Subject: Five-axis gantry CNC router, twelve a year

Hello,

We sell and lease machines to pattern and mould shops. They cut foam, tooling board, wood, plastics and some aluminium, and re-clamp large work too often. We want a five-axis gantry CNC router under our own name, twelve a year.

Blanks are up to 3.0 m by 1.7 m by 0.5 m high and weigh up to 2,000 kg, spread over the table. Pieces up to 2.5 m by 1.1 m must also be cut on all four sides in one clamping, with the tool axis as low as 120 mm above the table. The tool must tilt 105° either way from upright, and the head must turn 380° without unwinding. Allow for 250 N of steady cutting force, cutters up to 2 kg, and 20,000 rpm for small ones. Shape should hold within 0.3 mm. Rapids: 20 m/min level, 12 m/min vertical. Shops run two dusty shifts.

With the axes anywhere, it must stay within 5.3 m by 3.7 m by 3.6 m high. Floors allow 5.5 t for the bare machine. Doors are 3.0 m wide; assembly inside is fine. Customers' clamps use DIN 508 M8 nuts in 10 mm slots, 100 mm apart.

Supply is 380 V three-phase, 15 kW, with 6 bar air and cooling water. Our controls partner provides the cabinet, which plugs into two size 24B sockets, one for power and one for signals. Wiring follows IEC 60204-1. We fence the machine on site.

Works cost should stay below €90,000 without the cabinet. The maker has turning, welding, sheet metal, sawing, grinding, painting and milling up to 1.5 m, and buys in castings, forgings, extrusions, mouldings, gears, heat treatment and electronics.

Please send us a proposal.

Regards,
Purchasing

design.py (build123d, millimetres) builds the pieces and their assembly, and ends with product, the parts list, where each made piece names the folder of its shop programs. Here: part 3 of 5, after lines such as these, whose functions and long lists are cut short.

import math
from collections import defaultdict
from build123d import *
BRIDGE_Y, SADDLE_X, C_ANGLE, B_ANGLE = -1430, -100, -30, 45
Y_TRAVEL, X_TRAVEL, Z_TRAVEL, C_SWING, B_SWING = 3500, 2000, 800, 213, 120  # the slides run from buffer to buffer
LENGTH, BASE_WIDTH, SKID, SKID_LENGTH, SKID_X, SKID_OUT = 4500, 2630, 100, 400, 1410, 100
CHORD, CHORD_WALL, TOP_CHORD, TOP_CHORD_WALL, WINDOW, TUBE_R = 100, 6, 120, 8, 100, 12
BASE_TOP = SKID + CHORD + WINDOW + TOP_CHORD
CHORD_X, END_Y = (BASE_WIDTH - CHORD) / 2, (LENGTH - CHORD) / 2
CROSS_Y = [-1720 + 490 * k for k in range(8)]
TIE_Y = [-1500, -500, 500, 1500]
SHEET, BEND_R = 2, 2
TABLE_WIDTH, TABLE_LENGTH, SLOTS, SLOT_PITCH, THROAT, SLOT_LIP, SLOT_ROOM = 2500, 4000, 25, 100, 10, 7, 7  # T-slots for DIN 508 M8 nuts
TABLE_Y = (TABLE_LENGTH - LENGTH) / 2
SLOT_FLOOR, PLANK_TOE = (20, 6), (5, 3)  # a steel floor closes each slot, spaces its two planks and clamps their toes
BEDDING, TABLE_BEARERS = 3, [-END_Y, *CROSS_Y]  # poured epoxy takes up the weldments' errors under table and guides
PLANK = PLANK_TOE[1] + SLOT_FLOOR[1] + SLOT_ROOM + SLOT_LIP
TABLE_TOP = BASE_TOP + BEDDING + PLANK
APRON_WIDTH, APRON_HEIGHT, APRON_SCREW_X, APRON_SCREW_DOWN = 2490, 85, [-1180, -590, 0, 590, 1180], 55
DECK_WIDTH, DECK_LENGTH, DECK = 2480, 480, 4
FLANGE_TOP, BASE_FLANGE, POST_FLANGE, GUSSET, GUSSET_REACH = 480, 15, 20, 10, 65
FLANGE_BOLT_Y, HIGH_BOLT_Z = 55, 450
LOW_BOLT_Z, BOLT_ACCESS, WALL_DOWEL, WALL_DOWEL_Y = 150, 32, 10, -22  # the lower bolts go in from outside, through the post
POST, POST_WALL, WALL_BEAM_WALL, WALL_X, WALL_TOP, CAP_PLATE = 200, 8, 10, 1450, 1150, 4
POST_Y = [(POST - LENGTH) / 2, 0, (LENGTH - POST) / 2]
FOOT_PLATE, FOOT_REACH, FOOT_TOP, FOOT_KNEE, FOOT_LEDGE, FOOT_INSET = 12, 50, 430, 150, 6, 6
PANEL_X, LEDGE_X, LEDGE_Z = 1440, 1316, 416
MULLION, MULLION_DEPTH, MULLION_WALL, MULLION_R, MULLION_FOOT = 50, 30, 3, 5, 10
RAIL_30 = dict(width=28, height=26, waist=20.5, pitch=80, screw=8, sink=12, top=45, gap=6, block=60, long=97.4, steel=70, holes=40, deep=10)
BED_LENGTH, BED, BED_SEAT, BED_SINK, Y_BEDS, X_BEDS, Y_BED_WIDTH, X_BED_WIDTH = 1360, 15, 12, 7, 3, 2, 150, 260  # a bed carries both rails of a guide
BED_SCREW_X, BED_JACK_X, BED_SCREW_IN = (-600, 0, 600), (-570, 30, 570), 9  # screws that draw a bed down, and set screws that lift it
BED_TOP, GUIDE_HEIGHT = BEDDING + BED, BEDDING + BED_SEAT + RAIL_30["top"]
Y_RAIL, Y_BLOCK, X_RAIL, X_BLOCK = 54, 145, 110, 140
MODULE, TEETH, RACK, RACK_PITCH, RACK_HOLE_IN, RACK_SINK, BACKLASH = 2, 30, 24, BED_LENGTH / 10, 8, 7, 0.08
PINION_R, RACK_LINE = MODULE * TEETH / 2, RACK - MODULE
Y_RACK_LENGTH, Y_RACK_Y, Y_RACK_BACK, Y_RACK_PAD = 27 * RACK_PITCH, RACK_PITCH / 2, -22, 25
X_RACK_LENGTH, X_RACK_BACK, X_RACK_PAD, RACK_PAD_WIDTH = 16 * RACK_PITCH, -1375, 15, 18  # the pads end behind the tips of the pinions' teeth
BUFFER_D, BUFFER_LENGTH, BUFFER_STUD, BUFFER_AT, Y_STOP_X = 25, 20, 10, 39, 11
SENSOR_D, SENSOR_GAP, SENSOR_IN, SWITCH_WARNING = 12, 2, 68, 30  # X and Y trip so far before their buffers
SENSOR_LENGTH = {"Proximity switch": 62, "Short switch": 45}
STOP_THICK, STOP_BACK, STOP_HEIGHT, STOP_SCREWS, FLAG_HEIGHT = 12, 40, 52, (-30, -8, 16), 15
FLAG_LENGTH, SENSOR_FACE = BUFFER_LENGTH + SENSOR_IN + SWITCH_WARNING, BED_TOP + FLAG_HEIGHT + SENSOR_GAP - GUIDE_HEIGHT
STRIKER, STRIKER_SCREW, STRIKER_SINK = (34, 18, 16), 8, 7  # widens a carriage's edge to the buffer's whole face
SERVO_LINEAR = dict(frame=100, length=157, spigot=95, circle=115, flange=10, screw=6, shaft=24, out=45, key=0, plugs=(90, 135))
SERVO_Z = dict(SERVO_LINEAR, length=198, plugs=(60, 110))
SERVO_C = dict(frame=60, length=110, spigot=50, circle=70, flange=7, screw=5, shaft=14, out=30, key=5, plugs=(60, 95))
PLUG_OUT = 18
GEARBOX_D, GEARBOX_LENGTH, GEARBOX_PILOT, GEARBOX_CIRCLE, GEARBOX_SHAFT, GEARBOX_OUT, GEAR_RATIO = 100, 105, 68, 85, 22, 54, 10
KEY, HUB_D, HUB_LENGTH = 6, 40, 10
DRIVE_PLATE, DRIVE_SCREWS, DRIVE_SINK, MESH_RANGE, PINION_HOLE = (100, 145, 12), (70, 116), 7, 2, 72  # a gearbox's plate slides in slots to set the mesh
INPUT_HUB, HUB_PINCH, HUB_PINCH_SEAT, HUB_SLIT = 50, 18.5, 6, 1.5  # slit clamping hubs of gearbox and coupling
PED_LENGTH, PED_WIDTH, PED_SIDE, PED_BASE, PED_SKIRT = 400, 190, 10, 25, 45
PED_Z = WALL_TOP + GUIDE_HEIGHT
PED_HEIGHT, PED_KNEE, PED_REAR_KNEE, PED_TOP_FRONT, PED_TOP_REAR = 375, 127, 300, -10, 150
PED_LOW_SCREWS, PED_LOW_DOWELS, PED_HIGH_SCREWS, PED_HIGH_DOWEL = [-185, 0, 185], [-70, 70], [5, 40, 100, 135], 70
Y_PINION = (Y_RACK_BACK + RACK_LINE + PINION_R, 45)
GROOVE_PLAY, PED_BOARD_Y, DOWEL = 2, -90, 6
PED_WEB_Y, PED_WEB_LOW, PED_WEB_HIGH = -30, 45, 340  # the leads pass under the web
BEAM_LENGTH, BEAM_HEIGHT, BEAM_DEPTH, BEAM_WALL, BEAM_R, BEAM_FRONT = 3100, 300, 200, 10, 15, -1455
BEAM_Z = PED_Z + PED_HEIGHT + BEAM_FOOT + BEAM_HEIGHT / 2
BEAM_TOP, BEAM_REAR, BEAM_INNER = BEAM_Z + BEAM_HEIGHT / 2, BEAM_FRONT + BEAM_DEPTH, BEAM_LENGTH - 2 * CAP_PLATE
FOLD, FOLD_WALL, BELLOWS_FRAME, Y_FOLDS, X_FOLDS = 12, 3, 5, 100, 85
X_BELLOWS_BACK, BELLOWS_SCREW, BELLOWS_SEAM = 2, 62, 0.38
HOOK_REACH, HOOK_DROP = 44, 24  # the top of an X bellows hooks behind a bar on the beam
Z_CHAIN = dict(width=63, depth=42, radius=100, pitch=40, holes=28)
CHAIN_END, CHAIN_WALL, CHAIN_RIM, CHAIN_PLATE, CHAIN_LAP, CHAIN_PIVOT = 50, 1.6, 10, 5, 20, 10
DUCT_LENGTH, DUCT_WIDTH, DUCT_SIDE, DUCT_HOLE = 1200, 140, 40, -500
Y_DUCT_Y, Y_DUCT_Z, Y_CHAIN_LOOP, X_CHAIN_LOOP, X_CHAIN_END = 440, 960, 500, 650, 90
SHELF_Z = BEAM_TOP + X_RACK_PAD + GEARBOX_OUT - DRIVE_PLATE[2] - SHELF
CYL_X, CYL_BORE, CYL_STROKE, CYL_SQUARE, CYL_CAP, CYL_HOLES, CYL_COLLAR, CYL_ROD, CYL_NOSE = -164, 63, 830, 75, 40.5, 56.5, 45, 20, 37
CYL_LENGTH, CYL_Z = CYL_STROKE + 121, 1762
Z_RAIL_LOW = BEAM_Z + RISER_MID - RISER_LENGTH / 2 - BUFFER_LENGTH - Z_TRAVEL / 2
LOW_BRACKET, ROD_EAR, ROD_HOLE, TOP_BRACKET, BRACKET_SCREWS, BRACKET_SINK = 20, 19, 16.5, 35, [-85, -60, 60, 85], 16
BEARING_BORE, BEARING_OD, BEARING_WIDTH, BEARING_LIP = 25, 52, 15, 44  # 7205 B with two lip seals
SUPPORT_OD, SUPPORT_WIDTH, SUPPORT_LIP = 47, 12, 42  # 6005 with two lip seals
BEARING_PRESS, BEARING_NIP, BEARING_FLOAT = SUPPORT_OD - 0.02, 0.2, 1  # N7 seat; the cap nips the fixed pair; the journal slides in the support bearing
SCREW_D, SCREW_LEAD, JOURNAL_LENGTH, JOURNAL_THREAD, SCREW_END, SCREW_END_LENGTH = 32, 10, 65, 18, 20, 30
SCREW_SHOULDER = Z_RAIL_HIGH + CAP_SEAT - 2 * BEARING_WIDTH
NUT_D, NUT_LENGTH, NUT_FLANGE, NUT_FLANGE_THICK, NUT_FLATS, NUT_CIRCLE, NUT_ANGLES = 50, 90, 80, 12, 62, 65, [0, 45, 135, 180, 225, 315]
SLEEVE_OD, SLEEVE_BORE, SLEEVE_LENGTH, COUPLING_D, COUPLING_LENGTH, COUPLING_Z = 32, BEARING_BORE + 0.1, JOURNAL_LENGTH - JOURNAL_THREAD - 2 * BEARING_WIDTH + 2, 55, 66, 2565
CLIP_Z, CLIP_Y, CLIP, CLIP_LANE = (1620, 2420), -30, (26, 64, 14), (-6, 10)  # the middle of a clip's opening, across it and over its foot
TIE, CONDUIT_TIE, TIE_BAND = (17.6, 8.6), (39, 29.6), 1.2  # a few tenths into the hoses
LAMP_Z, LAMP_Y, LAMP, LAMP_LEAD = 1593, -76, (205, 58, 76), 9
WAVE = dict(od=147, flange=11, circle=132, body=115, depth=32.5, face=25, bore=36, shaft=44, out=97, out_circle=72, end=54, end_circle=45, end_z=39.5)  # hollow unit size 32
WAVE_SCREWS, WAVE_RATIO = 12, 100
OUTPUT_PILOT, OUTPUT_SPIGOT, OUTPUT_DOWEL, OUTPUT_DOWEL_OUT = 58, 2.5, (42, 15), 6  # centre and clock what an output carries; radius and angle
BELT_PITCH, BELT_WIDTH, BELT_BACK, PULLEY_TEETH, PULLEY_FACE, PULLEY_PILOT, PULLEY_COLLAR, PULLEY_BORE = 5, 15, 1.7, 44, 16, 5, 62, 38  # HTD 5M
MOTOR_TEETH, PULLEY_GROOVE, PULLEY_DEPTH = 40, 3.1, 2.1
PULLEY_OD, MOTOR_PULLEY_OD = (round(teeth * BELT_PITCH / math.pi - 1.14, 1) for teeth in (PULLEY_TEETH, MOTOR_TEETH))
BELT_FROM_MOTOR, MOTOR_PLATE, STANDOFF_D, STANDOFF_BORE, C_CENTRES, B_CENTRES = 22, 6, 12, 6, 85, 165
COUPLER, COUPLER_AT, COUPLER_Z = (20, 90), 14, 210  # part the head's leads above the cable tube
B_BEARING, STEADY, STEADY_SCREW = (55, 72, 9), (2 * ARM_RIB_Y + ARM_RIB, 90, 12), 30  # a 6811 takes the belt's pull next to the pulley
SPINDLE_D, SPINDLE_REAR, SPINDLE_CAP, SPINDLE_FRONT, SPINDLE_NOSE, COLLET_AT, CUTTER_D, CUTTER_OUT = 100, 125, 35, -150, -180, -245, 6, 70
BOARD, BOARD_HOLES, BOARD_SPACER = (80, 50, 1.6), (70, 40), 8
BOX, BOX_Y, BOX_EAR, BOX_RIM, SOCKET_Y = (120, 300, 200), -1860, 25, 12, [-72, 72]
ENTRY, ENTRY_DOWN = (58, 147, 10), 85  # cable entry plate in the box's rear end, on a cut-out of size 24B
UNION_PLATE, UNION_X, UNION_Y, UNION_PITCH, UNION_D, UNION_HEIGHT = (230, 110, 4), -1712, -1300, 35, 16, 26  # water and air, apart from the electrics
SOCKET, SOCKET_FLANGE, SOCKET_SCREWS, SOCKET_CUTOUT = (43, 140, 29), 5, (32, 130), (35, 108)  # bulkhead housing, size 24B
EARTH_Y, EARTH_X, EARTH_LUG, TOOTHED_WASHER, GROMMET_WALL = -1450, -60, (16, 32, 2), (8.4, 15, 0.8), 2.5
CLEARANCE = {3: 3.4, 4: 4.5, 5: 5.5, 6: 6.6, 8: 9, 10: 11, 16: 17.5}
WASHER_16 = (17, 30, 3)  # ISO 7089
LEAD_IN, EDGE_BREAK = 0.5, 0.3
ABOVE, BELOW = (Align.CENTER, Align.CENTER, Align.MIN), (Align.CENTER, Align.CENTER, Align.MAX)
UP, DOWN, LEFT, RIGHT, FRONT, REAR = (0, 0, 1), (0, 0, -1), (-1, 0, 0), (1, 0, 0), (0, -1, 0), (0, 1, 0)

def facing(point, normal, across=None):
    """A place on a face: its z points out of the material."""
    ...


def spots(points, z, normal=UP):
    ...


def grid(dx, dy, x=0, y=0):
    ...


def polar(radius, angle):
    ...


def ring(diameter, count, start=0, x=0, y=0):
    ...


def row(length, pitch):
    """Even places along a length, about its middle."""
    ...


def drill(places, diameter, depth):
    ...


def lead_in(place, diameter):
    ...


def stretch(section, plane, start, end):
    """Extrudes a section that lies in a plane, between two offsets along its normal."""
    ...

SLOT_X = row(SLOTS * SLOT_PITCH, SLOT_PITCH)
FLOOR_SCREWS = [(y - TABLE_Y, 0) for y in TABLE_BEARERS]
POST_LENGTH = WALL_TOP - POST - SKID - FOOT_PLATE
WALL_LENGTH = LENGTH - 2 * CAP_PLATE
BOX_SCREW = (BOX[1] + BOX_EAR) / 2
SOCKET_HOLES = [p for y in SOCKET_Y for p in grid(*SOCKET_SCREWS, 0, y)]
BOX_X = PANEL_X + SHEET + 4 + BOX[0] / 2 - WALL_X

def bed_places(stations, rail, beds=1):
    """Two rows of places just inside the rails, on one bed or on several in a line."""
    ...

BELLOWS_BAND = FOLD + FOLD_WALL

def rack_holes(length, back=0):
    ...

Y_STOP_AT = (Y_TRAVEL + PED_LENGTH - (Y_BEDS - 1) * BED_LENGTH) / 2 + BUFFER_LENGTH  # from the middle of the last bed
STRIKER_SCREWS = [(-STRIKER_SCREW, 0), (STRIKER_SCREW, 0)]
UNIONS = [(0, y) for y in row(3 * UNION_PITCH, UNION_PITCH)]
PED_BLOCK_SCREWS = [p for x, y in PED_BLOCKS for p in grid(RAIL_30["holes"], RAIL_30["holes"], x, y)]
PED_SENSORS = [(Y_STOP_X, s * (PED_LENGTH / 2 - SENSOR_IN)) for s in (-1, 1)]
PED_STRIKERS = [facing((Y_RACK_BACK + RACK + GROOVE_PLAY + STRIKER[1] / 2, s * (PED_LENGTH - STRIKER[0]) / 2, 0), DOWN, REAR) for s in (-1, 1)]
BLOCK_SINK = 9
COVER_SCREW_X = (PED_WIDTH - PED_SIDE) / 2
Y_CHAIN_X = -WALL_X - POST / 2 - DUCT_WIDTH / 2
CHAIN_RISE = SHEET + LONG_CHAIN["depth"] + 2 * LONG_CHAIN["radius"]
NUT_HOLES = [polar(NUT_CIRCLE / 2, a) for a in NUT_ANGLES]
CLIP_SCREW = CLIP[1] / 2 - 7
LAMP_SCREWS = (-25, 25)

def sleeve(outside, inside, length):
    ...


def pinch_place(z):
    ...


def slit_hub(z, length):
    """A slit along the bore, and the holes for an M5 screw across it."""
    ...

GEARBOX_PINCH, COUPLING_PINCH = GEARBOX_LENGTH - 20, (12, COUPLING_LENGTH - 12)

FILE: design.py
def make_gearbox_housing():
    adapter = 35
    with BuildPart() as housing:
        Cylinder(GEARBOX_D / 2, GEARBOX_LENGTH - adapter, align=ABOVE)
        Cylinder(GEARBOX_PILOT / 2, 6, align=BELOW)
        with BuildSketch(Plane.XY.offset(GEARBOX_LENGTH)):
            RectangleRounded(SERVO_LINEAR["frame"], SERVO_LINEAR["frame"], 6)
        extrude(amount=-adapter)
        top = [Pos(0, 0, GEARBOX_LENGTH)]
        drill(top, SERVO_LINEAR["spigot"], 4)
        drill(top, INPUT_HUB + 5, GEARBOX_LENGTH - 20)
        drill(top, GEARBOX_SHAFT + 0.2, GEARBOX_LENGTH + 6)
        drill([Pos(0, 0, 50)], 71, 30.5)
        drill([pinch_place(GEARBOX_PINCH) * Pos(0, 0, GEARBOX_D / 2)], 11, GEARBOX_D / 2)  # reaches the hub's screw
        drill(spots(ring(SERVO_LINEAR["circle"], 4, 45), GEARBOX_LENGTH), 6, 12)
        drill(spots(ring(GEARBOX_CIRCLE, 4, 45), 0, DOWN), 6, 14)
    return housing.part


def make_gearbox_input():
    with BuildPart() as hub:
        with Locations((0, 0, 52)):
            Cylinder(INPUT_HUB / 2, GEARBOX_LENGTH - 58, align=ABOVE)
            Cylinder(7, 25, align=BELOW)  # sun
        drill([Pos(0, 0, GEARBOX_LENGTH)], SERVO_LINEAR["shaft"], SERVO_LINEAR["out"] + 2)
        slit_hub(GEARBOX_PINCH, 50)
    return hub.part


def make_gearbox_output():
    with BuildPart() as shaft:
        with Locations((0, 0, 20)):
            Cylinder(35, 29.5, align=ABOVE)  # planet carrier
            Cylinder(GEARBOX_SHAFT / 2, GEARBOX_OUT + 20, align=BELOW)
        with Locations((0, 0, 2 - GEARBOX_OUT)):
            Box(KEY, GEARBOX_SHAFT / 2 + 2.5, 28, align=(Align.CENTER, Align.MIN, Align.MIN))
        drill([Pos(0, 0, 50)], 15, 24)
    return shaft.part


def servo_case(size):  # the flange lies on z = 0, the shaft points down and the plugs along +y
    frame, length = size["frame"], size["length"]
    holes = ring(size["circle"], 4, 45)
    with BuildPart() as case:
        with BuildSketch():
            RectangleRounded(frame, frame, frame / 10)
        extrude(amount=size["flange"])
        with BuildSketch() as barrel:
            Rectangle(frame - 4, frame - 4)
            chamfer(barrel.vertices(), frame / 8)
            with Locations(*holes):
                Circle(size["screw"] + 2, mode=Mode.SUBTRACT)
        extrude(amount=0.78 * length)
        Cylinder(0.42 * frame, length, align=ABOVE)  # brake and encoder
        chamfer(case.edges().group_by(Axis.Z)[-1], 3)
        Cylinder(size["spigot"] / 2, 3, align=BELOW)
        with Locations(*[facing((0, 0, z), REAR) for z in size["plugs"]]):  # power and encoder plugs
            Cylinder(frame / 10 + 2, frame / 2 + PLUG_OUT, align=ABOVE)
        drill(spots(holes, size["flange"]), CLEARANCE[size["screw"]], size["flange"])
        drill([Pos(0, 0, 0.9 * length)], size["shaft"] + 0.2, length)
        drill([Pos(0, 0, 0.65 * length)], frame / 2 + 1, 0.5 * length)
    return case.part


def servo_rotor(size):
    length = size["length"]
    with BuildPart() as rotor:
        with Locations((0, 0, -size["out"])):
            Cylinder(size["shaft"] / 2, size["out"] + 0.9 * length - 0.5, align=ABOVE)
            if size["key"]:  # DIN 6885
                Box(size["key"], size["shaft"] / 2 + 2, 20, align=(Align.CENTER, Align.MIN, Align.MIN))
        with Locations((0, 0, 0.65 * length - 0.5)):
            Cylinder(size["frame"] / 4, 0.5 * length - 1, align=BELOW)
    return rotor.part


def make_buffer():
    with BuildPart() as buffer:
        Cylinder(BUFFER_D / 2, BUFFER_LENGTH, align=ABOVE)
        chamfer(buffer.edges().group_by(Axis.Z)[-1], 1.5)
        Cylinder(3, BUFFER_STUD, align=BELOW)
    return buffer.part


def proximity_switch(name):  # its face lies on z = 0
    with BuildPart() as switch:
        Cylinder(SENSOR_D / 2, SENSOR_LENGTH[name], align=ABOVE)
        chamfer(switch.edges().filter_by(GeomType.CIRCLE), 0.5)
    return switch.part


def bellows(size, length, folds, hook=0):
    """An arch along z, open toward -y, with a frame at each end; one with a hook on its +x or -x side is joined from two lengths."""
    width, height = size

    def arch(z, inset, band):
        w, h, back, tip = width / 2 - inset, height - inset, inset - HOOK_REACH, width / 2 - HOOK_DROP
        leg = [(w - band, back + band), (tip, back + band), (tip, back), (w, back)] if hook else [(w - band, 0), (w, 0)]
        corners = [*leg, (w, h), (-w, h), (-w, 0), (band - w, 0), (band - w, h - band), (w - band, h - band)]
        return Wire.make_polygon([((hook or 1) * x, y, z) for x, y in corners[::hook or 1]])

    frames = [0, *[round(BELLOWS_SEAM * length)] * abs(hook), length - BELLOWS_FRAME]
    with BuildPart() as cover:
        for start, end in zip(frames, frames[1:]):
            count = 2 * round(folds * (end - start) / length)
            step = (end - start - BELLOWS_FRAME) / count
            add(Solid.make_loft([arch(start + BELLOWS_FRAME + k * step, FOLD * (k % 2), FOLD_WALL) for k in range(count + 1)], ruled=True))
        extrude([Face(arch(z, 0, BELLOWS_BAND)) for z in frames], amount=BELLOWS_FRAME, dir=UP)
        drill(spots([(s * BELLOWS_SCREW, height - BELLOWS_BAND / 2) for s in (-1, 1)], 0, DOWN), 4, BELLOWS_FRAME)
    return cover.part


def chain_ends(size, runs):
    """The seats of the two end brackets; z points out of the chain, toward what it is screwed to."""
    radius, half = size["radius"], size["depth"] / 2
    inward = size is Z_CHAIN
    return facing((-runs[0], -half, 0), FRONT, RIGHT), facing((-runs[1], 2 * radius + (-half if inward else half), 0), FRONT if inward else REAR, RIGHT)


def cable_chain(size, fixed_run, moving_run):
    """The fixed run lies along -x at y = 0, the moving run at twice the radius."""
    radius, depth, width, pitch = size["radius"], size["depth"], size["width"], size["pitch"]
    fixed_run, moving_run = fixed_run - CHAIN_END / 2, moving_run - CHAIN_END / 2
    turn = round(math.pi * radius / pitch)
    links = [Pos(-x, 0) for x in range(0, int(fixed_run - pitch / 2), pitch)] + [Pos(-x, 2 * radius) for x in range(0, int(moving_run - pitch / 2), pitch)]
    links += [Pos(0, radius) * Rot(0, 0, 180 * k / turn) * Pos(0, -radius) for k in range(1, turn)]

    def band(outward, thickness, lap=0):
        with BuildSketch() as strip:
            with BuildLine():
                Line((-fixed_run - lap, -outward), (0, -outward))
                CenterArc((0, radius), radius + outward, -90, 180)
                Line((0, 2 * radius + outward), (-moving_run - lap, 2 * radius + outward))
            trace(line_width=thickness)
        return strip.sketch

    with BuildPart() as chain:
        for s in (-1, 1):
            stretch(band(0, depth, CHAIN_LAP), Plane.XY, s * width / 2, s * (width / 2 - CHAIN_WALL))
            for edge in (-1, 1):
                stretch(band(edge * (depth - CHAIN_WALL) / 2, CHAIN_WALL), Plane.XY, s * width / 2, s * (width / 2 - CHAIN_RIM))
        with Locations(*[link * Pos(0, s * (depth / 2 - CHAIN_WALL)) for link in links for s in (-1, 1)]):  # cross bars
            Box(0.4 * pitch, CHAIN_WALL, width - 2)
        with Locations(*[link * Pos(0, 0, s * width / 2) for link in links for s in (-1, 1)]):  # pivots
            Box(8, 8, 2 * CHAIN_WALL, mode=Mode.SUBTRACT)
        drill(spots([(-fixed_run - CHAIN_LAP / 2, 0), (-moving_run - CHAIN_LAP / 2, 2 * radius)], width / 2), CHAIN_PIVOT, width)
    return chain.part


def chain_end(size):  # without its strain-relief comb
    with BuildPart() as end:
        Box(CHAIN_END, size["width"], size["depth"], align=BELOW)
        with Locations((0, 0, -CHAIN_PLATE)):
            Box(CHAIN_END, size["width"] - 2 * CHAIN_PLATE, size["depth"], align=BELOW, mode=Mode.SUBTRACT)
        with Locations(*[(CHAIN_END / 2, s * size["width"] / 2) for s in (-1, 1)]):  # the first link snaps over a stud on each side
            Box(2 * CHAIN_LAP + 2, 2 * CHAIN_WALL, size["depth"], align=BELOW, mode=Mode.SUBTRACT)
        with Locations(*[facing(((CHAIN_END - CHAIN_LAP) / 2, s * size["width"] / 2, -size["depth"] / 2), (0, s, 0)) for s in (-1, 1)]):
            Cylinder(CHAIN_PIVOT / 2 - 0.05, CHAIN_WALL, align=BELOW)
        drill(spots([(0, s * size["holes"] / 2) for s in (-1, 1)], 0), 5, CHAIN_PLATE)
    return end.part


SCREW_LENGTH = round(SCREW_SHOULDER - Z_RAIL_LOW - BEARING_FLOAT, 1)


def make_ball_screw():  # z = 0 is the shoulder under the fixed bearings
    with BuildPart() as screw:
        Cylinder(SCREW_D / 2, SCREW_LENGTH, align=BELOW)
        Cylinder(BEARING_BORE / 2, JOURNAL_LENGTH, align=ABOVE)
        Cylinder(SCREW_END / 2, JOURNAL_LENGTH + SCREW_END_LENGTH, align=ABOVE)
        Cylinder(BEARING_BORE / 2, SCREW_LENGTH + BEARING_FLOAT + LOW_BRACKET, align=BELOW)
        with BuildSketch(Plane.XY.offset(-SCREW_LENGTH - SUPPORT_WIDTH - 2 * BEARING_FLOAT)):  # DIN 471 groove
            Circle(BEARING_BORE / 2 + 1)
            Circle(23.9 / 2, mode=Mode.SUBTRACT)
        extrude(amount=-1.3, mode=Mode.SUBTRACT)
    return screw.part


def make_ball_nut():
    with BuildPart() as nut:
        with BuildSketch():
            Circle(NUT_FLANGE / 2)
            Rectangle(NUT_FLANGE, NUT_FLATS, mode=Mode.INTERSECT)
        extrude(amount=NUT_FLANGE_THICK)
        Cylinder(NUT_D / 2, NUT_LENGTH - NUT_FLANGE_THICK, align=BELOW)
        Hole(SCREW_D / 2 + 0.2)
        drill(spots(NUT_HOLES, NUT_FLANGE_THICK), CLEARANCE[8], NUT_FLANGE_THICK)
    return nut.part


def make_bearing_inner():
    return sleeve(33.6, BEARING_BORE, BEARING_WIDTH)


def make_bearing_outer():
    return sleeve(BEARING_OD, 33.8, BEARING_WIDTH)


def make_support_bearing_inner():
    return sleeve(32, BEARING_BORE, SUPPORT_WIDTH)


def make_support_bearing_outer():
    return sleeve(SUPPORT_OD, 32.2, SUPPORT_WIDTH)


def steady_bearing_ring(outer):
    bore, outside, width = B_BEARING
    middle = (bore + outside) / 2
    return sleeve(outside, middle + 0.1, width) if outer else sleeve(middle - 0.1, bore, width)


def make_circlip():
    with BuildPart() as clip:
        with BuildSketch():
            Circle(15)
            Circle(23.9 / 2, mode=Mode.SUBTRACT)
            Rectangle(3, 20, align=(Align.CENTER, Align.MIN), mode=Mode.SUBTRACT)
        extrude(amount=1.2)
    return clip.part


def make_screw_locknut():
    with BuildPart() as nut:
        with BuildSketch():
            Circle(19)
            Circle(BEARING_BORE / 2, mode=Mode.SUBTRACT)
            with PolarLocations(19, 4):
                Rectangle(4, 5, mode=Mode.SUBTRACT)
        extrude(amount=12)
    return nut.part


def make_coupling():
    with BuildPart() as coupling:
        Cylinder(COUPLING_D / 2, COUPLING_LENGTH, align=ABOVE)
        with BuildSketch(Plane.XY.offset(COUPLING_LENGTH / 2 - 6)):  # the disc pack between the clamping hubs
            Circle(COUPLING_D / 2)
            Circle(COUPLING_D / 2 - 5, mode=Mode.SUBTRACT)
        extrude(amount=12, mode=Mode.SUBTRACT)
        Hole(SCREW_END / 2)
        drill([Pos(0, 0, COUPLING_LENGTH)], SERVO_Z["shaft"], COUPLING_LENGTH / 2)
        for z in COUPLING_PINCH:
            slit_hub(z, 2 * COUPLING_PINCH[0] + 2)
    return coupling.part


def make_cylinder_barrel():  # z = 0 is the front cap's face; the rod leaves downward and the ports face -x
    with BuildPart() as barrel:
        with BuildSketch(Plane.XY, Plane.XY.offset(CYL_LENGTH - CYL_CAP)):
            RectangleRounded(CYL_SQUARE, CYL_SQUARE, 7)
        extrude(amount=CYL_CAP)
        with BuildSketch():
            Circle(CYL_BORE / 2 + 3)
            with Locations(*grid(CYL_HOLES, CYL_HOLES)):
                Circle(6)
            for angle in (45, -45):
                Rectangle(CYL_HOLES * 1.4, 7, rotation=angle)
        extrude(amount=CYL_LENGTH)
        Cylinder(CYL_COLLAR / 2, CYL_NOSE - 10, align=BELOW)
        Cylinder(CYL_COLLAR / 2, CYL_LENGTH + 4, align=ABOVE)
        drill([Pos(0, 0, CYL_LENGTH - CYL_CAP)], CYL_BORE, CYL_LENGTH - 2 * CYL_CAP)
        drill([Pos(0, 0, CYL_CAP)], CYL_ROD + 0.2, 2 * CYL_CAP)
        drill(spots(grid(CYL_HOLES, CYL_HOLES), 0, DOWN) + spots(grid(CYL_HOLES, CYL_HOLES), CYL_LENGTH), 8, 16)
        drill([facing((-CYL_SQUARE / 2, 0, z), LEFT) for z in (CYL_CAP / 2, CYL_LENGTH - CYL_CAP / 2)], 16.66, 10)  # G3/8
    return barrel.part


def make_cylinder_rod():  # z = 0 is the rod's shoulder
    length, piston = CYL_NOSE + CYL_LENGTH - CYL_CAP - 0.1, CYL_LENGTH - 2 * CYL_CAP - CYL_STROKE - 0.2
    with BuildPart() as rod:
        Cylinder(CYL_ROD / 2, length, align=ABOVE)
        with Locations((0, 0, length)):
            Cylinder(CYL_BORE / 2 - 0.1, piston, align=BELOW)
        Cylinder(8, 32, align=BELOW)
    return rod.part


def make_air_elbow():
    with BuildPart() as elbow:
        with BuildSketch():
            RegularPolygon(10, 6, major_radius=False)
        extrude(amount=6)
        Cylinder(16.66 / 2, 8, align=BELOW)
        Cylinder(8, 26, align=ABOVE)
        with Locations(facing((0, 0, 18), RIGHT)):
            Cylinder(7.5, 20, align=ABOVE)
        drill([facing((20, 0, 18), RIGHT)], 10, 16)
        drill([facing((20, 0, 18), RIGHT)], 6, 22)
        drill([facing((0, 0, -8), DOWN)], 7, 28)
    return elbow.part


def shelf_unit(diameter, height):
    with BuildPart() as unit:
        with BuildSketch():
            RectangleRounded(44, 84, 5)
        extrude(amount=SHEET)
        with BuildSketch():
            RectangleRounded(44, 50, 5)
        extrude(amount=60)
        Cylinder(diameter / 2, height, align=ABOVE)
        drill(spots([(0, -35), (0, 35)], SHEET), CLEARANCE[5], SHEET)
    return unit.part


def make_air_regulator():
    return shelf_unit(34, 110)


def make_lubricator():
    return shelf_unit(42, 160)

def make_wave_housing():  # the flange seats on z = 0 and the output looks up
    with BuildPart() as case:
        with Locations((0, 0, -WAVE["depth"])):
            Cylinder(WAVE["body"] / 2, WAVE["depth"] + WAVE["face"] - 1, align=ABOVE)
        chamfer(case.edges().filter_by(GeomType.CIRCLE), 0.8)
        Cylinder(WAVE["od"] / 2, WAVE["flange"], align=ABOVE)
        drill(spots(ring(WAVE["circle"], WAVE_SCREWS), WAVE["flange"]), CLEARANCE[5], WAVE["flange"])
        drill([Pos(0, 0, WAVE["face"])], WAVE["out"] + 0.9, WAVE["face"] - 2)  # the output turns here on crossed rollers
        Hole(WAVE["shaft"] / 2 + 0.45)
    return case.part


def make_wave_output():
    with BuildPart() as disc:
        with Locations((0, 0, WAVE["face"])):
            Cylinder(WAVE["out"] / 2, WAVE["face"] - 2.3, align=BELOW)
        chamfer(disc.edges().filter_by(GeomType.CIRCLE), 0.5)
        drill(spots(ring(WAVE["out_circle"], WAVE_SCREWS), WAVE["face"]), 5, 7.5)
        drill([Pos(0, 0, WAVE["face"])], OUTPUT_PILOT, OUTPUT_SPIGOT + LEAD_IN)
        lead_in(Pos(0, 0, WAVE["face"]), OUTPUT_PILOT)
        drill(spots([polar(*OUTPUT_DOWEL)], WAVE["face"]), DOWEL, OUTPUT_DOWEL_OUT + 1)
        Hole(WAVE["shaft"] / 2 + 0.45)
    return disc.part


def make_wave_input():
    with BuildPart() as shaft:
        with Locations((0, 0, -WAVE["end_z"])):
            Cylinder(WAVE["shaft"] / 2, WAVE["end_z"] + WAVE["face"] + 1, align=ABOVE)
            Cylinder(WAVE["end"] / 2, WAVE["end_z"] - WAVE["depth"] - 0.4, align=ABOVE)
        drill(spots(ring(WAVE["end_circle"], 6), -WAVE["end_z"], DOWN), 4, 4.5)
        Hole(WAVE["bore"] / 2)
    return shaft.part


PULLEY_HUB, PULLEY_SET_SCREW = 30, 8


def make_motor_pulley():  # z = 0 is the motor's flange
    with BuildPart() as pulley:
        with BuildSketch(Plane.XY.offset(-BELT_FROM_MOTOR)):
            Circle(MOTOR_PULLEY_OD / 2)
            with PolarLocations(MOTOR_PULLEY_OD / 2, MOTOR_TEETH):
                SlotOverall(2 * PULLEY_DEPTH, PULLEY_GROOVE, mode=Mode.SUBTRACT)
        extrude(amount=BELT_WIDTH / 2 + 1, both=True)
        with Locations(*[(0, 0, -BELT_FROM_MOTOR + s * (BELT_WIDTH / 2 + 1.75)) for s in (-1, 1)]):
            Cylinder(MOTOR_PULLEY_OD / 2 + 3, 1.5)
        with Locations((0, 0, -4)):
            Cylinder(PULLEY_HUB / 2, 10, align=BELOW)
        Hole(SERVO_C["shaft"] / 2)
        Box(SERVO_C["key"], SERVO_C["shaft"] / 2 + 2.3, 2 * BELT_FROM_MOTOR, align=(Align.CENTER, Align.MIN, Align.MAX), mode=Mode.SUBTRACT)  # DIN 6885 keyway
        drill([facing((PULLEY_HUB / 2, 0, -PULLEY_SET_SCREW - 0.5), RIGHT)], 4, PULLEY_HUB / 2)
    return pulley.part


def belt_outline(centres, outward):
    """Round the reducer's pulley at the origin and the motor's on the x axis."""
    large, small = PULLEY_OD / 2 + outward, MOTOR_PULLEY_OD / 2 + outward
    angle = math.degrees(math.acos((large - small) / centres))
    with BuildSketch() as outline:
        with BuildLine():
            driven = CenterArc((0, 0), large, angle, 360 - 2 * angle)
            driver = CenterArc((centres, 0), small, -angle, 2 * angle)
            Line(driven @ 1, driver @ 0)
            Line(driver @ 1, driven @ 0)
        make_face()
    return outline.sketch


def timing_belt(centres):  # without its teeth
    with BuildPart() as belt:
        extrude(belt_outline(centres, BELT_BACK), amount=BELT_WIDTH / 2, both=True)
        extrude(belt_outline(centres, 0), amount=BELT_WIDTH / 2, both=True, mode=Mode.SUBTRACT)
    return belt.part


SPINDLE_PLUG, SPINDLE_PORTS, SPINDLE_SHAFT = (0, 0), [(30, -16), (30, 16)], 30


def turned(profile):
    with BuildPart() as piece:
        with BuildSketch(Plane.XZ):
            Polygon(*profile, align=None)
        revolve(axis=Axis.Z)
    return piece.part


def make_spindle_body():  # along z from the B axis, nose down
    r, bore, top = SPINDLE_D / 2, SPINDLE_SHAFT / 2 + 0.1, SPINDLE_REAR - SPINDLE_CAP
    nose = [(bore, SPINDLE_NOSE), (r - 17, SPINDLE_NOSE), (r - 15, SPINDLE_NOSE + 2), (r - 15, SPINDLE_NOSE + 12), (r - 7, SPINDLE_NOSE + 12), (r - 5, SPINDLE_NOSE + 14), (r - 5, SPINDLE_FRONT), (r - 1, SPINDLE_FRONT), (r, SPINDLE_FRONT + 1)]
    return turned([*nose, (r, SPINDLE_FRONT + 24), (r - 0.6, SPINDLE_FRONT + 25), (r, SPINDLE_FRONT + 26), (r, top), (bore, top), (bore, 50), (25, 50), (25, -90), (bore, -90)])


def make_spindle_cap():
    with BuildPart() as cap:
        with Locations((0, 0, SPINDLE_REAR)):
            Cylinder(SPINDLE_D / 2, SPINDLE_CAP, align=BELOW)
        chamfer(cap.edges().group_by(Axis.Z)[-1], 2)
        with Locations(*spots(SPINDLE_PORTS, SPINDLE_REAR)):  # coolant in and out
            Cylinder(6.5, 22, align=ABOVE)
    return cap.part


def make_spindle_plug():
    return turned([(0, 0), (17, 0), (17, 22), (14, 24), (14, 40), (9, 50), (0, 50)])


def make_spindle_shaft():  # ER20 nose
    r, top = SPINDLE_SHAFT / 2, SPINDLE_REAR - SPINDLE_CAP - 1
    with BuildPart() as shaft:
        add(turned([(0, COLLET_AT + 45), (7, COLLET_AT + 45), (7, COLLET_AT + 31.5), (10.5, COLLET_AT + 6.5), (10.5, COLLET_AT + 6), (12.5, COLLET_AT + 6), (12.5, COLLET_AT + 30), (r, COLLET_AT + 30), (r, -89.5), (24.5, -89.5), (24.5, 49.5), (r, 49.5), (r, top), (0, top)]))
        with Locations(*[(s * (13.5 + r / 2), 0, COLLET_AT + 48) for s in (-1, 1)]):  # 27 across flats
            Box(r, SPINDLE_SHAFT, 14, align=ABOVE, mode=Mode.SUBTRACT)
    return shaft.part


def make_collet_nut():
    with BuildPart() as nut:
        add(turned([(7, 0), (14, 0), (17.5, 4), (17.5, 24), (12.5, 24), (12.5, 5), (10.5, 5)]))
        with PolarLocations(17.5, 6):  # slots for the spanner
            Box(4, 4, 12, align=ABOVE, mode=Mode.SUBTRACT)
    return nut.part


def make_collet():  # ER20
    with BuildPart() as collet:
        add(turned([(CUTTER_D / 2, 0), (7, 0), (10.5, 5), (10.5, 6.5), (7, 31.5), (CUTTER_D / 2, 31.5)]))
        with PolarLocations(0, 3, angular_range=180):
            Box(23, 0.5, 26, align=ABOVE, mode=Mode.SUBTRACT)
    return collet.part


def make_cutter():  # z = 0 lies at the collet's face
    with BuildPart() as cutter:
        with Locations((0, 0, -CUTTER_OUT)):
            Cylinder(CUTTER_D / 2, CUTTER_OUT + 30, align=ABOVE)
            with PolarLocations(CUTTER_D / 2, 2):  # flutes
                Box(CUTTER_D * 0.7, CUTTER_D / 2, 32, align=(Align.CENTER, Align.MIN, Align.MIN), mode=Mode.SUBTRACT)
    return cutter.part


def make_cable_clip():  # stands on z = 0; the cables pass along x
    height, length, width = CLIP
    with BuildPart() as clip:
        Box(width, length, height - 6, align=ABOVE)
        with Locations((0, *CLIP_LANE)):
            Box(width, length - 22, height - 12, mode=Mode.SUBTRACT)
        with Locations((0, CLIP_SCREW + 2, 5)):
            Box(width, 16, height, align=ABOVE, mode=Mode.SUBTRACT)
        drill([Pos(0, CLIP_SCREW, 5)], CLEARANCE[5], 5)
    return clip.part


def cable_tie(length, width):  # drawn tight round hoses that lie side by side along x
    with BuildPart() as tie:
        with BuildSketch():
            SlotOverall(length + 2 * TIE_BAND, width + 2 * TIE_BAND)
            with Locations((-length / 2 - 3, 0)):
                Rectangle(6, 5)
            SlotOverall(length, width, mode=Mode.SUBTRACT)
        extrude(amount=2.4, both=True)
    return tie.part


def make_lamp_guard():  # stands out along z from its foot
    length, depth, height = LAMP
    with BuildPart() as guard:
        Box(height, depth, 5, align=ABOVE)
        with Locations(*grid(height - 6, depth - 6)):
            Box(6, 6, length - 30, align=ABOVE)
        with BuildSketch(Plane.XY.offset(35), Plane.XY.offset(length - 65), Plane.XY.offset(length - 36)):
            Rectangle(height, depth)
            Rectangle(height - 12, depth - 12, mode=Mode.SUBTRACT)
        extrude(amount=6)
        drill(spots([(x, 0) for x in LAMP_SCREWS], 5), CLEARANCE[5], 5)
        drill([Pos(0, 0, 5)], 10, 5)
    return guard.part


def make_lamp():
    length = LAMP[0]
    return turned([(0, 0.5), (5, 0.5), (5, 5), (13, 5), (13, 50), (21, 75), (21, length - 20), (16, length - 6), (8, length), (0, length)])


def make_socket():  # heavy-duty bulkhead socket under a panel at z = 0
    width, length, height = SOCKET
    with BuildPart() as socket:
        with BuildSketch():
            RectangleRounded(width, length, 4)
        extrude(amount=-SOCKET_FLANGE)
        with BuildSketch():
            RectangleRounded(width, length - 20, 4)
        extrude(amount=-height)
        with Locations((0, 0, -height)):
            Box(width - 8, length - 28, 14, align=ABOVE, mode=Mode.SUBTRACT)
        Box(SOCKET_CUTOUT[0] - 1, SOCKET_CUTOUT[1] - 4, 12, align=ABOVE)  # contact insert
        drill(spots(grid(*SOCKET_SCREWS), 0), CLEARANCE[4], SOCKET_FLANGE)
    return socket.part


BOX_LID_AT, ENTRY_AT = facing((-BOX[0] / 2, 0, -BOX[2] / 2), LEFT, REAR), facing((0, BOX[1] / 2, -ENTRY_DOWN), REAR, RIGHT)
BOX_LID_SCREWS = grid(BOX[1] - BOX_RIM - SHEET, BOX[2] - BOX_RIM - SHEET)


def make_connector_box():  # hangs by two lugs under z = 0, and opens toward -x
    width, length, height = BOX
    with BuildPart() as case:
        Box(width, length, height, align=BELOW)
        with Locations((0, 0, -SHEET)):
            Box(width - 2 * SHEET, length - 2 * SHEET, height - 2 * SHEET, align=BELOW, mode=Mode.SUBTRACT)
        with BuildSketch(Plane(BOX_LID_AT)):
            Rectangle(length, height)
            Rectangle(length - 2 * BOX_RIM, height - 2 * BOX_RIM, mode=Mode.SUBTRACT)
        extrude(amount=-BOX_RIM)
        with Locations(BOX_LID_AT):
            Box(length - 2 * BOX_RIM, height - 2 * BOX_RIM, SHEET, align=BELOW, mode=Mode.SUBTRACT)
        drill([BOX_LID_AT * Pos(*at) for at in BOX_LID_SCREWS], 5, 10)
        Box(width - 40, length + 2 * BOX_EAR, SHEET, align=BELOW)
        drill(spots(grid(50, 2 * BOX_SCREW), 0), CLEARANCE[6], SHEET)
        for place in (*spots([(0, y) for y in SOCKET_Y], SHEET - height), ENTRY_AT):
            with Locations(place):
                Box(*SOCKET_CUTOUT, SHEET, align=BELOW, mode=Mode.SUBTRACT)
        drill(spots(SOCKET_HOLES, SHEET - height) + [ENTRY_AT * Pos(*at) for at in grid(*SOCKET_SCREWS)], CLEARANCE[4], SHEET)
    return case.part


def make_box_lid():
    with BuildPart() as lid:
        with BuildSketch():
            RectangleRounded(*BOX[1:], 3)
        extrude(amount=SHEET)
        drill(spots(BOX_LID_SCREWS, SHEET), CLEARANCE[5], SHEET)
    return lid.part


def make_cable_entry():  # each cable is gripped by a grommet of its own size
    width, length, thickness = ENTRY
    with BuildPart() as entry:
        with BuildSketch():
            RectangleRounded(width, length, 6)
        extrude(amount=thickness)
        drill(spots(grid(*SOCKET_SCREWS), thickness), CLEARANCE[4], thickness)
        for name, diameter in ENTRY_LINES.items():
            drill(spots([entry_hole(name)], thickness), diameter, thickness)
    return entry.part


def make_bulkhead_union():  # its hexagon seats on z = 0
    with BuildPart() as union:
        with BuildSketch():
            RegularPolygon(11, 6, major_radius=False)
        extrude(amount=6)
        Cylinder(UNION_D / 2, UNION_HEIGHT, align=ABOVE)
        Cylinder(UNION_D / 2, UNION_HEIGHT, align=BELOW)
        Hole(3.5)
    return union.part


def make_lead_coupler():  # plug and socket, mated
    radius, length = COUPLER[0] / 2, COUPLER[1]
    half = [(0, 0), (radius - 3, 0), (radius - 1, 10), (radius - 1, length / 2 - 8), (radius, length / 2 - 8)]
    return turned(half + [(r, length - z) for r, z in half[::-1]])


# ======== Places, bodies, joins and the order of assembly
# Screws and pressed dowels go in with medium-strength locking compound. Switches are set to their gap by thread and lock nut.

placed, bodies, joins, stops, benches = defaultdict(list), defaultdict(list), [], [], [[]]


def fit(name, body, places):
    """Records copies of a piece on a body, and gives their names."""
    names = []
    for place in places if isinstance(places, list) else [places]:
        placed[name].append(place)
        names.append(f"{name}-{len(placed[name])}")
    bodies[body] += names
    return names if isinstance(places, list) else names[0]


def put(copies, way=None, travel=0, **more):
    step = {"put": copies if isinstance(copies, list) else [copies], **more}
    if way:
        step.update({"from": [round(v, 6) for v in way], "travel": travel})
    benches[-1].append(step)
    return copies


def open_bench():
    benches.append([])


def close_bench(name, way=None, travel=0, **more):
    """What was built aside since open_bench goes in as one."""
    steps = benches.pop()
    benches[-1].append({"group": name, "steps": steps})
    put("@" + name, way, travel, **more)


def join(kind, copies, *others):
    joins.extend([a, b, kind] for a in (copies if isinstance(copies, list) else [copies]) for b in others)


def axis_of(place):
    return tuple(place.z_axis.direction)


def point(place, local=(0, 0, 0)):
    return [round(v, 3) for v in (place * Pos(*local)).position]


def screws(kind, size, length, body, frame, places, reach=2):
    """Screws whose heads bear at these places; those that point the same way are one step."""
    ways = defaultdict(list)
    for place in places:
        ways[tuple(round(v, 6) + 0 for v in axis_of(frame * place))].append(fit(f"{kind} screw M{size}x{length}", body, frame * place))
    for way, names in ways.items():
        put(names, way, length + reach)


def dowels(length, body, frame, places, held, reach=2, size=DOWEL):
    """Pins whose outer ends lie at these places."""
    names = [put(fit(f"Dowel {size}x{length}", body, frame * place * Pos(0, 0, -length)), axis_of(frame * place), length + reach) for place in places]
    join("press", names, held)
    return names


def fit_switch(body, face, nut_at, name="Proximity switch"):
    """A proximity switch that looks along -z of its place, with the lock nut so far behind its face."""
    put(fit(name, body, face), axis_of(face), SENSOR_LENGTH[name] + 10)
    put(fit("Switch nut", body, face * Pos(0, 0, nut_at)), axis_of(face), SENSOR_LENGTH[name] - nut_at + 2)
    return face * Pos(0, 0, SENSOR_LENGTH[name])


def fit_board(body, seat):
    put(fit("Board spacer", body, [seat * Pos(x, y) for x, y in grid(*BOARD_HOLES)]), axis_of(seat), 10)
    put(fit("Sensor board", body, seat * Pos(0, 0, BOARD_SPACER)), axis_of(seat), 30)
    screws("Cap", 3, 6, body, seat, spots(grid(*BOARD_HOLES), BOARD_SPACER + BOARD[2]))
    return seat * Pos(0, 0, BOARD_SPACER + BOARD[2])


def fit_earth(body, place):
    """Ring terminal, toothed washer and screw on a spot that is kept free of paint; gives the mouth of the terminal's barrel."""
    put(fit("Earth lug", body, place), axis_of(place), 20)
    put(fit("Toothed washer", body, place * Pos(0, 0, EARTH_LUG[2])), axis_of(place), 20)
    screws("Cap", 8, 12, body, place, [Pos(0, 0, EARTH_LUG[2] + TOOTHED_WASHER[2])])
    return place * facing((0, -EARTH_LUG[1], 4.5), FRONT, UP)


def fit_beds(axis, body, face, carrier, beds, rail, stop_at, stop_y):
    """Beds in a line along x of a face, with a stop at each end; gives the seats of the buffers.
    They are set straight, level and parallel on their set screws, and then grouted."""
    seats = []
    for k, middle in enumerate(row(beds * BED_LENGTH, BED_LENGTH)):
        bed = face * Pos(middle, 0, BEDDING)
        open_bench()
        put(fit(f"{axis} guide bed", body, bed))
        screws("Set", 8, 16, body, bed, spots(bed_places(BED_JACK_X, rail), 16 - BEDDING), 4)
        if k in (0, beds - 1):
            t = 1 if k else -1
            stop = bed * facing((t * stop_at, stop_y, BED), (0, t, 0), (-t, 0, 0))
            put(fit("End stop", body, stop), axis_of(bed), 30)
            screws("Cap", 6, 20, body, stop, [facing((x, BED_SINK - BED, 0), FRONT) for x in STOP_SCREWS], BED_SINK)
            seats.append(stop * facing((0, BUFFER_AT, 0), RIGHT))
        close_bench(f"{axis} bed {len(placed[f'{axis} guide bed'])}", axis_of(bed), 100)
        screws("Cap", 6, 20, body, bed, spots(bed_places(BED_SCREW_X, rail), BED - BED_SINK))
    join("glue", put(fit(f"{axis} bedding", body, face), in_place="poured"), carrier)
    return seats


def fit_strikers(body, frame, places):
    for place in places:
        put(fit("Striker", body, frame * place), axis_of(frame * place), 20)
        screws("Cap", 6, 20, body, frame * place, spots(STRIKER_SCREWS, STRIKER[2] - STRIKER_SINK))


def fit_buffer(body, place):
    return put(fit("Buffer", body, place), axis_of(place), BUFFER_STUD + 2)


def fit_rail(name, size, length, body, place):
    put(fit(name, body, place), axis_of(place), 60)
    screws("Cap", size["screw"], 25, body, place, spots([(x, 0) for x in row(length, size["pitch"])], size["height"] - size["sink"]))


def fit_rack(name, length, body, place, screw):
    rack = put(fit(name, body, place), UP, 40)
    screws("Cap", 6, screw, body, place, spots(rack_holes(length), RACK - RACK_SINK))
    return rack


rack_drives = {}


def fit_rack_drive(axis, body, foot, rack_place):
    """Gearbox, pinion and motor on their plate. The hub's screw is reached from the rear."""
    seat = foot * Pos(0, 0, DRIVE_PLATE[2])
    rolled = (rack_place.inverse() * seat).position.X / PINION_R
    gearbox, output = seat * Rot(0, 0, 90), seat * Rot(0, 0, rack_place.orientation.Z - math.degrees(rolled))
    open_bench()
    put(fit(f"{axis[0]} drive plate", body, foot))
    housing, sun, carrier = put([fit("Gearbox housing", body, gearbox), fit("Gearbox input", f"{axis} rotor", gearbox), fit("Gearbox output", f"{axis} pinion", output)], UP, 60)
    screws("Cap", 6, 16, body, foot, spots(ring(GEARBOX_CIRCLE, 4, 45), DRIVE_SINK, DOWN), DRIVE_SINK)
    pinion = put(fit(f"{axis[0]} pinion", f"{axis} pinion", output * Pos(0, 0, -GEARBOX_OUT)), DOWN, 45)
    screws("Set", 6, 8, f"{axis} pinion", output, [facing((GEARBOX_SHAFT / 2 + 8, 0, RACK + HUB_LENGTH / 2 - GEARBOX_OUT), RIGHT)])
    close_bench(f"{axis} gearbox", UP, 60)
    screws("Cap", 8, 25, body, seat, spots(grid(*DRIVE_SCREWS), 0))
    motor = seat * Pos(0, 0, GEARBOX_LENGTH)
    case, rotor = put([fit("Rack servo", body, motor), fit("Rack servo rotor", f"{axis} rotor", motor)], UP, 60)
    screws("Cap", 6, 20, body, motor, spots(ring(SERVO_LINEAR["circle"], 4, 45), SERVO_LINEAR["flange"]))
    screws("Cap", 5, 16, f"{axis} rotor", gearbox, [pinch_place(GEARBOX_PINCH)], GEARBOX_D / 2)
    join("clamp", sun, rotor)
    rack_drives[axis] = dict(on=body, at=point(seat), pinion=pinion, sun=sun, carrier=carrier, case=case, rotor=rotor, motor=motor)


ALONG_Y, UPRIGHT, FRONTAL, SIDEWAYS = Rot(0, 0, 90), Rot(0, 90, 0), Rot(90, 0, 0), facing((0, 0, 0), RIGHT, REAR)
SIDES, WORLD = (-1, 1), Location()
HANDED = {1: Rot(0, 0, 0), -1: Rot(0, 0, 180)}
SIDE_NAME = {-1: "left", 1: "right"}
LOW_Z, SPACER_Z, TOP_Z = SKID + CHORD / 2, SKID + CHORD + WINDOW / 2, BASE_TOP - TOP_CHORD / 2

# ---- Base, MIG welded
low_sides = put(fit("Low side chord", "frame", [Pos(s * CHORD_X, 0, LOW_Z) * ALONG_Y for s in SIDES]))
low_ends = put(fit("Low end chord", "frame", [Pos(0, s * END_Y, LOW_Z) for s in SIDES]), UP, 150)
ties = put(fit("Cross tie", "frame", [Pos(0, y, LOW_Z) for y in TIE_Y]), UP, 150)
join("weld", low_ends + ties, *low_sides)
side_spacers = [fit("Chord spacer", "frame", [Pos(s * CHORD_X, y, SPACER_Z) * UPRIGHT for y in TIE_Y]) for s in SIDES]
end_spacers = [fit("Chord spacer", "frame", [Pos(x, s * END_Y, SPACER_Z) * UPRIGHT for x in (-CHORD_X, 0, CHORD_X)]) for s in SIDES]
put(sum(side_spacers + end_spacers, []), UP, 50)
for s, chord in zip(SIDES, low_ends):
    join("weld", put(fit("End panel", "frame", [HANDED[-s] * Pos(x * CHORD_X / 2, TUBE_R + SHEET - LENGTH / 2, SPACER_Z) * FRONTAL for x in SIDES]), UP, 150), chord)
top_sides = put(fit("Top side chord", "frame", [Pos(s * CHORD_X, 0, TOP_Z) * ALONG_Y for s in SIDES]), UP, 50)
top_ends = put(fit("Top end chord", "frame", [HANDED[-s] * Pos(0, -END_Y, TOP_Z) for s in SIDES]), UP, 150)
crosses = put(fit("Cross member", "frame", [Pos(0, y, TOP_Z) for y in CROSS_Y]), UP, 150)
join("weld", top_ends + crosses, *top_sides)
for spacers, low, top in zip(side_spacers + end_spacers, low_sides + low_ends, top_sides + top_ends):
    join("weld", spacers, low, top)


def flange_place(side, y, inner, thickness, z):
    """Its x points toward the middle of the frame."""
    turn = -1 if y > 0 else 1
    return facing((side * (inner + thickness / 2) - turn * thickness / 2, y, z), (turn, 0, 0), (0, turn, 0))


base_flanges = {}
for s, low, top in zip(SIDES, low_sides, top_sides):
    flanges = base_flanges[s] = put(fit("Base flange", "frame", [flange_place(s, y, BASE_WIDTH / 2, BASE_FLANGE, SKID) for y in POST_Y]), (s, 0, 0), 50)
    join("weld", flanges, low, top)
    for y, flange in zip(POST_Y, flanges):
        join("weld", put(fit("Flange gusset", "frame", Pos(s * BASE_WIDTH / 2, y + (-GUSSET if y > 0 else GUSSET), BASE_TOP) * HANDED[-s] * FRONTAL), UP, 80), flange, top)
join("weld", put(fit("Rear deck", "frame", Pos(0, TABLE_Y + (TABLE_LENGTH + DECK_LENGTH) / 2, BASE_TOP)), UP, 100), top_ends[1], crosses[-1])

# ---- Walls, each welded as one, then bolted and dowelled to the base; the guides are lined up on the standing frame
Y_RANGE = [-Y_TRAVEL / 2 - BRIDGE_Y, Y_TRAVEL / 2 - BRIDGE_Y]
X_RANGE = [-X_TRAVEL / 2 - SADDLE_X, X_TRAVEL / 2 - SADDLE_X]
Z_RANGE = [-Z_TRAVEL / 2, Z_TRAVEL / 2]
wall_beams, y_buffers, y_racks, y_rack_places = {}, {}, {}, {}
union_plate = Pos(UNION_X, UNION_Y, WALL_TOP - POST - UNION_PLATE[2])
for s in SIDES:
    x = s * WALL_X
    open_bench()
    feet = put(fit("Foot plate", "frame", [Pos(x, y, SKID) * HANDED[s] for y in POST_Y]))
    posts = put(fit("Post", "frame", [Pos(x, y, WALL_TOP - POST - POST_LENGTH / 2) * HANDED[s] * UPRIGHT for y in POST_Y]), UP, 50)
    skids = put(fit("Skid", "frame", [Pos(s * SKID_X, y, SKID / 2) * ALONG_Y for y in (SKID_LENGTH / 2 - SKID_OUT - LENGTH / 2, 0, LENGTH / 2 + SKID_OUT - SKID_LENGTH / 2)]), (s, 0, 0), 300)
    for y, foot, post, skid in zip(POST_Y, feet, posts, skids):
        join("weld", [post, skid], foot)
        join("weld", put(fit("Post flange", "frame", flange_place(s, y, WALL_X - POST / 2 - POST_FLANGE, POST_FLANGE, SKID + FOOT_PLATE)), (-s, 0, 0), 50), post)
        cheeks = [Pos(x + s * POST / 2, y + t * (POST / 2 - FOOT_INSET - GUSSET / 2), SKID + FOOT_PLATE) * HANDED[s] * FRONTAL for t in SIDES]
        join("weld", put(fit("Foot gusset", "frame", cheeks), (s, 0, 0), 70), post, foot)
    panels = []
    for k, y in enumerate((-POST_Y[2] / 2, POST_Y[2] / 2)):
        sill = put(fit("Wall sill", "frame", Pos(x - s * (POST - CHORD) / 2, y, LEDGE_Z - CHORD / 2) * ALONG_Y), UP, 700)
        join("weld", sill, posts[k], posts[k + 1])
        panel = put(fit("Wall panel", "frame", Pos(s * PANEL_X, y, LEDGE_Z) * HANDED[s]), UP, 600)
        join("weld", panel, sill, posts[k], posts[k + 1])
        shoe = put(fit("Mullion foot", "frame", Pos(s * LEDGE_X, y, LEDGE_Z + SHEET) * HANDED[s]), UP, 600)
        mullion = put(fit("Mullion", "frame", Pos(s * (PANEL_X - MULLION_DEPTH / 2), y, (WALL_TOP - POST + LEDGE_Z + SHEET + MULLION_FOOT) / 2) * UPRIGHT), (-s, 0, 0), 150)
        join("weld", [shoe, mullion], panel)
        panels += [panel, mullion]
    beam = wall_beams[s] = put(fit("Wall beam", "frame", Pos(x, 0, WALL_TOP - POST / 2) * ALONG_Y), UP, 50)
    join("weld", posts + panels, beam)
    wall_ends = [put(fit("Wall end plate", "frame", facing((x, t * WALL_LENGTH / 2, WALL_TOP - POST / 2), (0, t, 0), RIGHT)), (0, t, 0), 30) for t in SIDES]
    join("weld", wall_ends, beam)
    join("weld", put(fit("Bellows lip", "frame", [Pos(x + t * POST / 2, 0, WALL_TOP) * Rot(0, 0, 90 * t) for t in SIDES]), UP, 90), beam)
    for t, plate in zip(SIDES, wall_ends):
        join("weld", put(fit("Bellows cap", "frame", Pos(x, t * LENGTH / 2, WALL_TOP) * HANDED[-t]), UP, 100), plate)
    if s < 0:
        for k in (-1, 0, 1):
            join("weld", put(fit("Chain duct", "frame", Pos(Y_CHAIN_X, Y_DUCT_Y + k * DUCT_LENGTH, Y_DUCT_Z) * ALONG_Y), LEFT, 160), beam)
        join("weld", put(fit("Union plate", "frame", union_plate), DOWN, 30), beam)
    close_bench(f"{SIDE_NAME[s]} wall", (s, 0, 0), 100)
    for y, flange in zip(POST_Y, base_flanges[s]):
        for face, z, way, length, reach in ((BASE_WIDTH / 2, HIGH_BOLT_Z, -s, 35, 5), (WALL_X - POST / 2 + POST_WALL, LOW_BOLT_Z, s, 45, POST)):
            bolts = [facing((s * face, y + t * FLANGE_BOLT_Y, z), (way, 0, 0)) for t in SIDES]
            put(fit("Washer", "frame", bolts), (way, 0, 0), reach)
            screws("Cap", 16, length, "frame", WORLD, [bolt * Pos(0, 0, WASHER_16[2]) for bolt in bolts], reach)
        dowels(30, "frame", flange_place(s, y, BASE_WIDTH / 2, 0, HIGH_BOLT_Z), [facing((WALL_DOWEL_Y, 0, 0), UP if (s > 0) == (y > 0) else DOWN)], flange, size=WALL_DOWEL)
for s in SIDES:
    x = s * WALL_X
    top = Pos(x, 0, WALL_TOP) * Rot(0, 0, -90)
    seats = fit_beds("Y", "frame", top, wall_beams[s], Y_BEDS, Y_RAIL, Y_STOP_AT, Y_STOP_X)
    for t in SIDES:
        fit_rail("Y rail", RAIL_30, Y_BEDS * BED_LENGTH, "frame", top * Pos(0, t * Y_RAIL, BEDDING + BED_SEAT))
    pad = top * Pos(-Y_RACK_Y, Y_RACK_BACK, BED_TOP)
    put(fit("Y rack pad", "frame", pad), UP, 60)
    y_rack_places[s] = pad * Pos(0, 0, Y_RACK_PAD)
    y_racks[s] = fit_rack("Y rack", Y_RACK_LENGTH, "frame", y_rack_places[s], 55)
    y_buffers[s] = [fit_buffer("frame", seat) for seat in seats[::-1]]
    for dy in (Y_BLOCK, -Y_BLOCK):  # the blocks run on from the rails' front ends
        run = Y_BEDS * BED_LENGTH / 2 + 55 + BRIDGE_Y + dy
        put(fit("Y block", "bridge", [Pos(x + t * Y_RAIL, BRIDGE_Y + dy, WALL_TOP + BEDDING + BED_SEAT) * ALONG_Y for t in SIDES]), path=[[0, -run, 0], [0, 0, 100]])

# ---- Table: the planks lie on self-levelling epoxy, and the router can skim them
for y, bearer in zip(TABLE_BEARERS, top_ends[:1] + crosses):
    join("glue", put(fit("Table bedding", "frame", Pos(0, y, BASE_TOP)), in_place="poured"), bearer)
table = Pos(0, TABLE_Y, BASE_TOP + BEDDING)
planks = put(fit("Table plank", "frame", [table * Pos(x, 0) * ALONG_Y for x in row((SLOTS - 1) * SLOT_PITCH, SLOT_PITCH)]), UP, 30)
put(fit("Edge plank", "frame", [table * Pos(s * TABLE_WIDTH / 2, 0) * HANDED[s] * ALONG_Y for s in SIDES]), UP, 30)
floors = [table * Pos(x, 0, PLANK_TOE[1]) * ALONG_Y for x in SLOT_X]
put(fit("Slot floor", "frame", floors), FRONT, TABLE_LENGTH + 10)
screws("Countersunk", 5, 20, "frame", WORLD, [floor * Pos(*at, SLOT_FLOOR[1]) for floor in floors for at in FLOOR_SCREWS], PLANK)
apron = Pos(0, -LENGTH / 2, TABLE_TOP) * FRONTAL
put(fit("Table apron", "frame", apron), FRONT, 30)
screws("Button", 5, 8, "frame", apron, spots([(x, -APRON_SCREW_DOWN) for x in APRON_SCREW_X], SHEET))

# ---- Connections under the left wall
box = Pos(-WALL_X - BOX_X, BOX_Y, WALL_TOP - POST)
open_bench()
put(fit("Connector box", "frame", box))
put(fit("Socket", "frame", [box * Pos(0, y, -BOX[2]) for y in SOCKET_Y]), DOWN, 20)
screws("Cap", 4, 12, "frame", box, spots(SOCKET_HOLES, -BOX[2] - SOCKET_FLANGE, DOWN), SOCKET[2])
for s in SIDES:
    put(fit("Socket nut", "frame", [box * Pos(x, y, SHEET - BOX[2]) for x, y in SOCKET_HOLES if s * y > 0]), path=[[0, 0, 25], [0, -s * BOX_RIM, 0], [-BOX[0], 0, 0]])
close_bench("connector box", LEFT, 150)
screws("Button", 6, 10, "frame", box, spots(grid(50, 2 * BOX_SCREW), -SHEET, DOWN))
put(fit("Cable entry", "frame", box * ENTRY_AT), REAR, 20)
screws("Cap", 4, 20, "frame", box * ENTRY_AT, spots(grid(*SOCKET_SCREWS), ENTRY[2]))
put(fit("Socket nut", "frame", [box * ENTRY_AT * place for place in spots(grid(*SOCKET_SCREWS), -SHEET, DOWN)]), path=[[0, -25, 0], [-BOX[0], 0, 0]])
put(fit("Box lid", "frame", box * BOX_LID_AT), LEFT, 20)
screws("Button", 5, 10, "frame", box * BOX_LID_AT, spots(BOX_LID_SCREWS, SHEET))
unions = [union_plate * Pos(*at, UNION_PLATE[2]) for at in UNIONS]
put(fit("Bulkhead union", "frame", unions), UP, UNION_HEIGHT + 2)
put(fit("Union nut", "frame", [union_plate * place for place in spots(UNIONS, 0, DOWN)]), DOWN, UNION_HEIGHT)
earths = {"frame": fit_earth("frame", facing((EARTH_X - WALL_X, EARTH_Y, WALL_TOP - POST), DOWN, LEFT))}

# ---- Pedestals
pedestals = {s: Pos(s * WALL_X, BRIDGE_Y, PED_Z) for s in SIDES}
ped_bases, ped_switches = {}, {}
for s, ped in pedestals.items():
    open_bench()
    ped_bases[s] = put(fit("Pedestal base", "bridge", ped))
    fit_strikers("bridge", ped, PED_STRIKERS)
    fit_rack_drive(f"Y {SIDE_NAME[s]}", "bridge", ped * Pos(*Y_PINION, PED_BASE), y_rack_places[s])
    rack_drives[f"Y {SIDE_NAME[s]}"].update(rack=y_racks[s], joint="Y", sense=1)
    close_bench(f"{SIDE_NAME[s]} drive", UP, 80)
    screws("Cap", 8, 25, "bridge", ped, spots(PED_BLOCK_SCREWS, PED_BASE - BLOCK_SINK))
    ped_switches[s] = [fit_switch("bridge", ped * Pos(x, y, SENSOR_FACE), PED_BASE - SENSOR_FACE) for x, y in PED_SENSORS]
    fit_board("bridge", ped * Pos(0, PED_BOARD_Y, PED_BASE))
    open_bench()
    sides = put(fit("Pedestal side", "bridge", [ped * Pos(t * COVER_SCREW_X, 0, 0) for t in SIDES]))
    join("weld", put(fit("Pedestal web", "bridge", ped * Pos(0, PED_WEB_Y, PED_WEB_LOW) * FRONTAL), UP, PED_HEIGHT), *sides)
    if s < 0:
        join("weld", put(fit("Y chain bracket", "bridge", ped * Pos(-PED_WIDTH / 2, 0, 0)), LEFT, 30), sides[0])
    close_bench(f"{SIDE_NAME[s]} pedestal", UP, 400)
    for t in SIDES:
        screws("Cap", 8, 20, "bridge", ped, [facing((t * PED_WIDTH / 2, y, PED_BASE / 2), (t, 0, 0)) for y in PED_LOW_SCREWS])
        dowels(20, "bridge", ped, [facing((t * PED_WIDTH / 2, y, PED_BASE / 2), (t, 0, 0)) for y in PED_LOW_DOWELS], ped_bases[s])

# ---- Beam; its feet are tacked on while they stand in the pedestals, so that their span is that of the rails
beam_at = Pos(0, BEAM_FRONT + BEAM_DEPTH / 2, BEAM_Z)
x_face = Pos(0, BEAM_FRONT, BEAM_Z) * FRONTAL
x_rails = [x_face * Pos(0, t * X_RAIL, BEDDING + BED_SEAT) for t in SIDES]
x_rack_place = Pos(0, X_RACK_BACK, BEAM_TOP + X_RACK_PAD)
X_DUCT_Z = SHELF_Z - CHAIN_RISE
open_bench()
beam = put(fit("Beam", "bridge", beam_at))
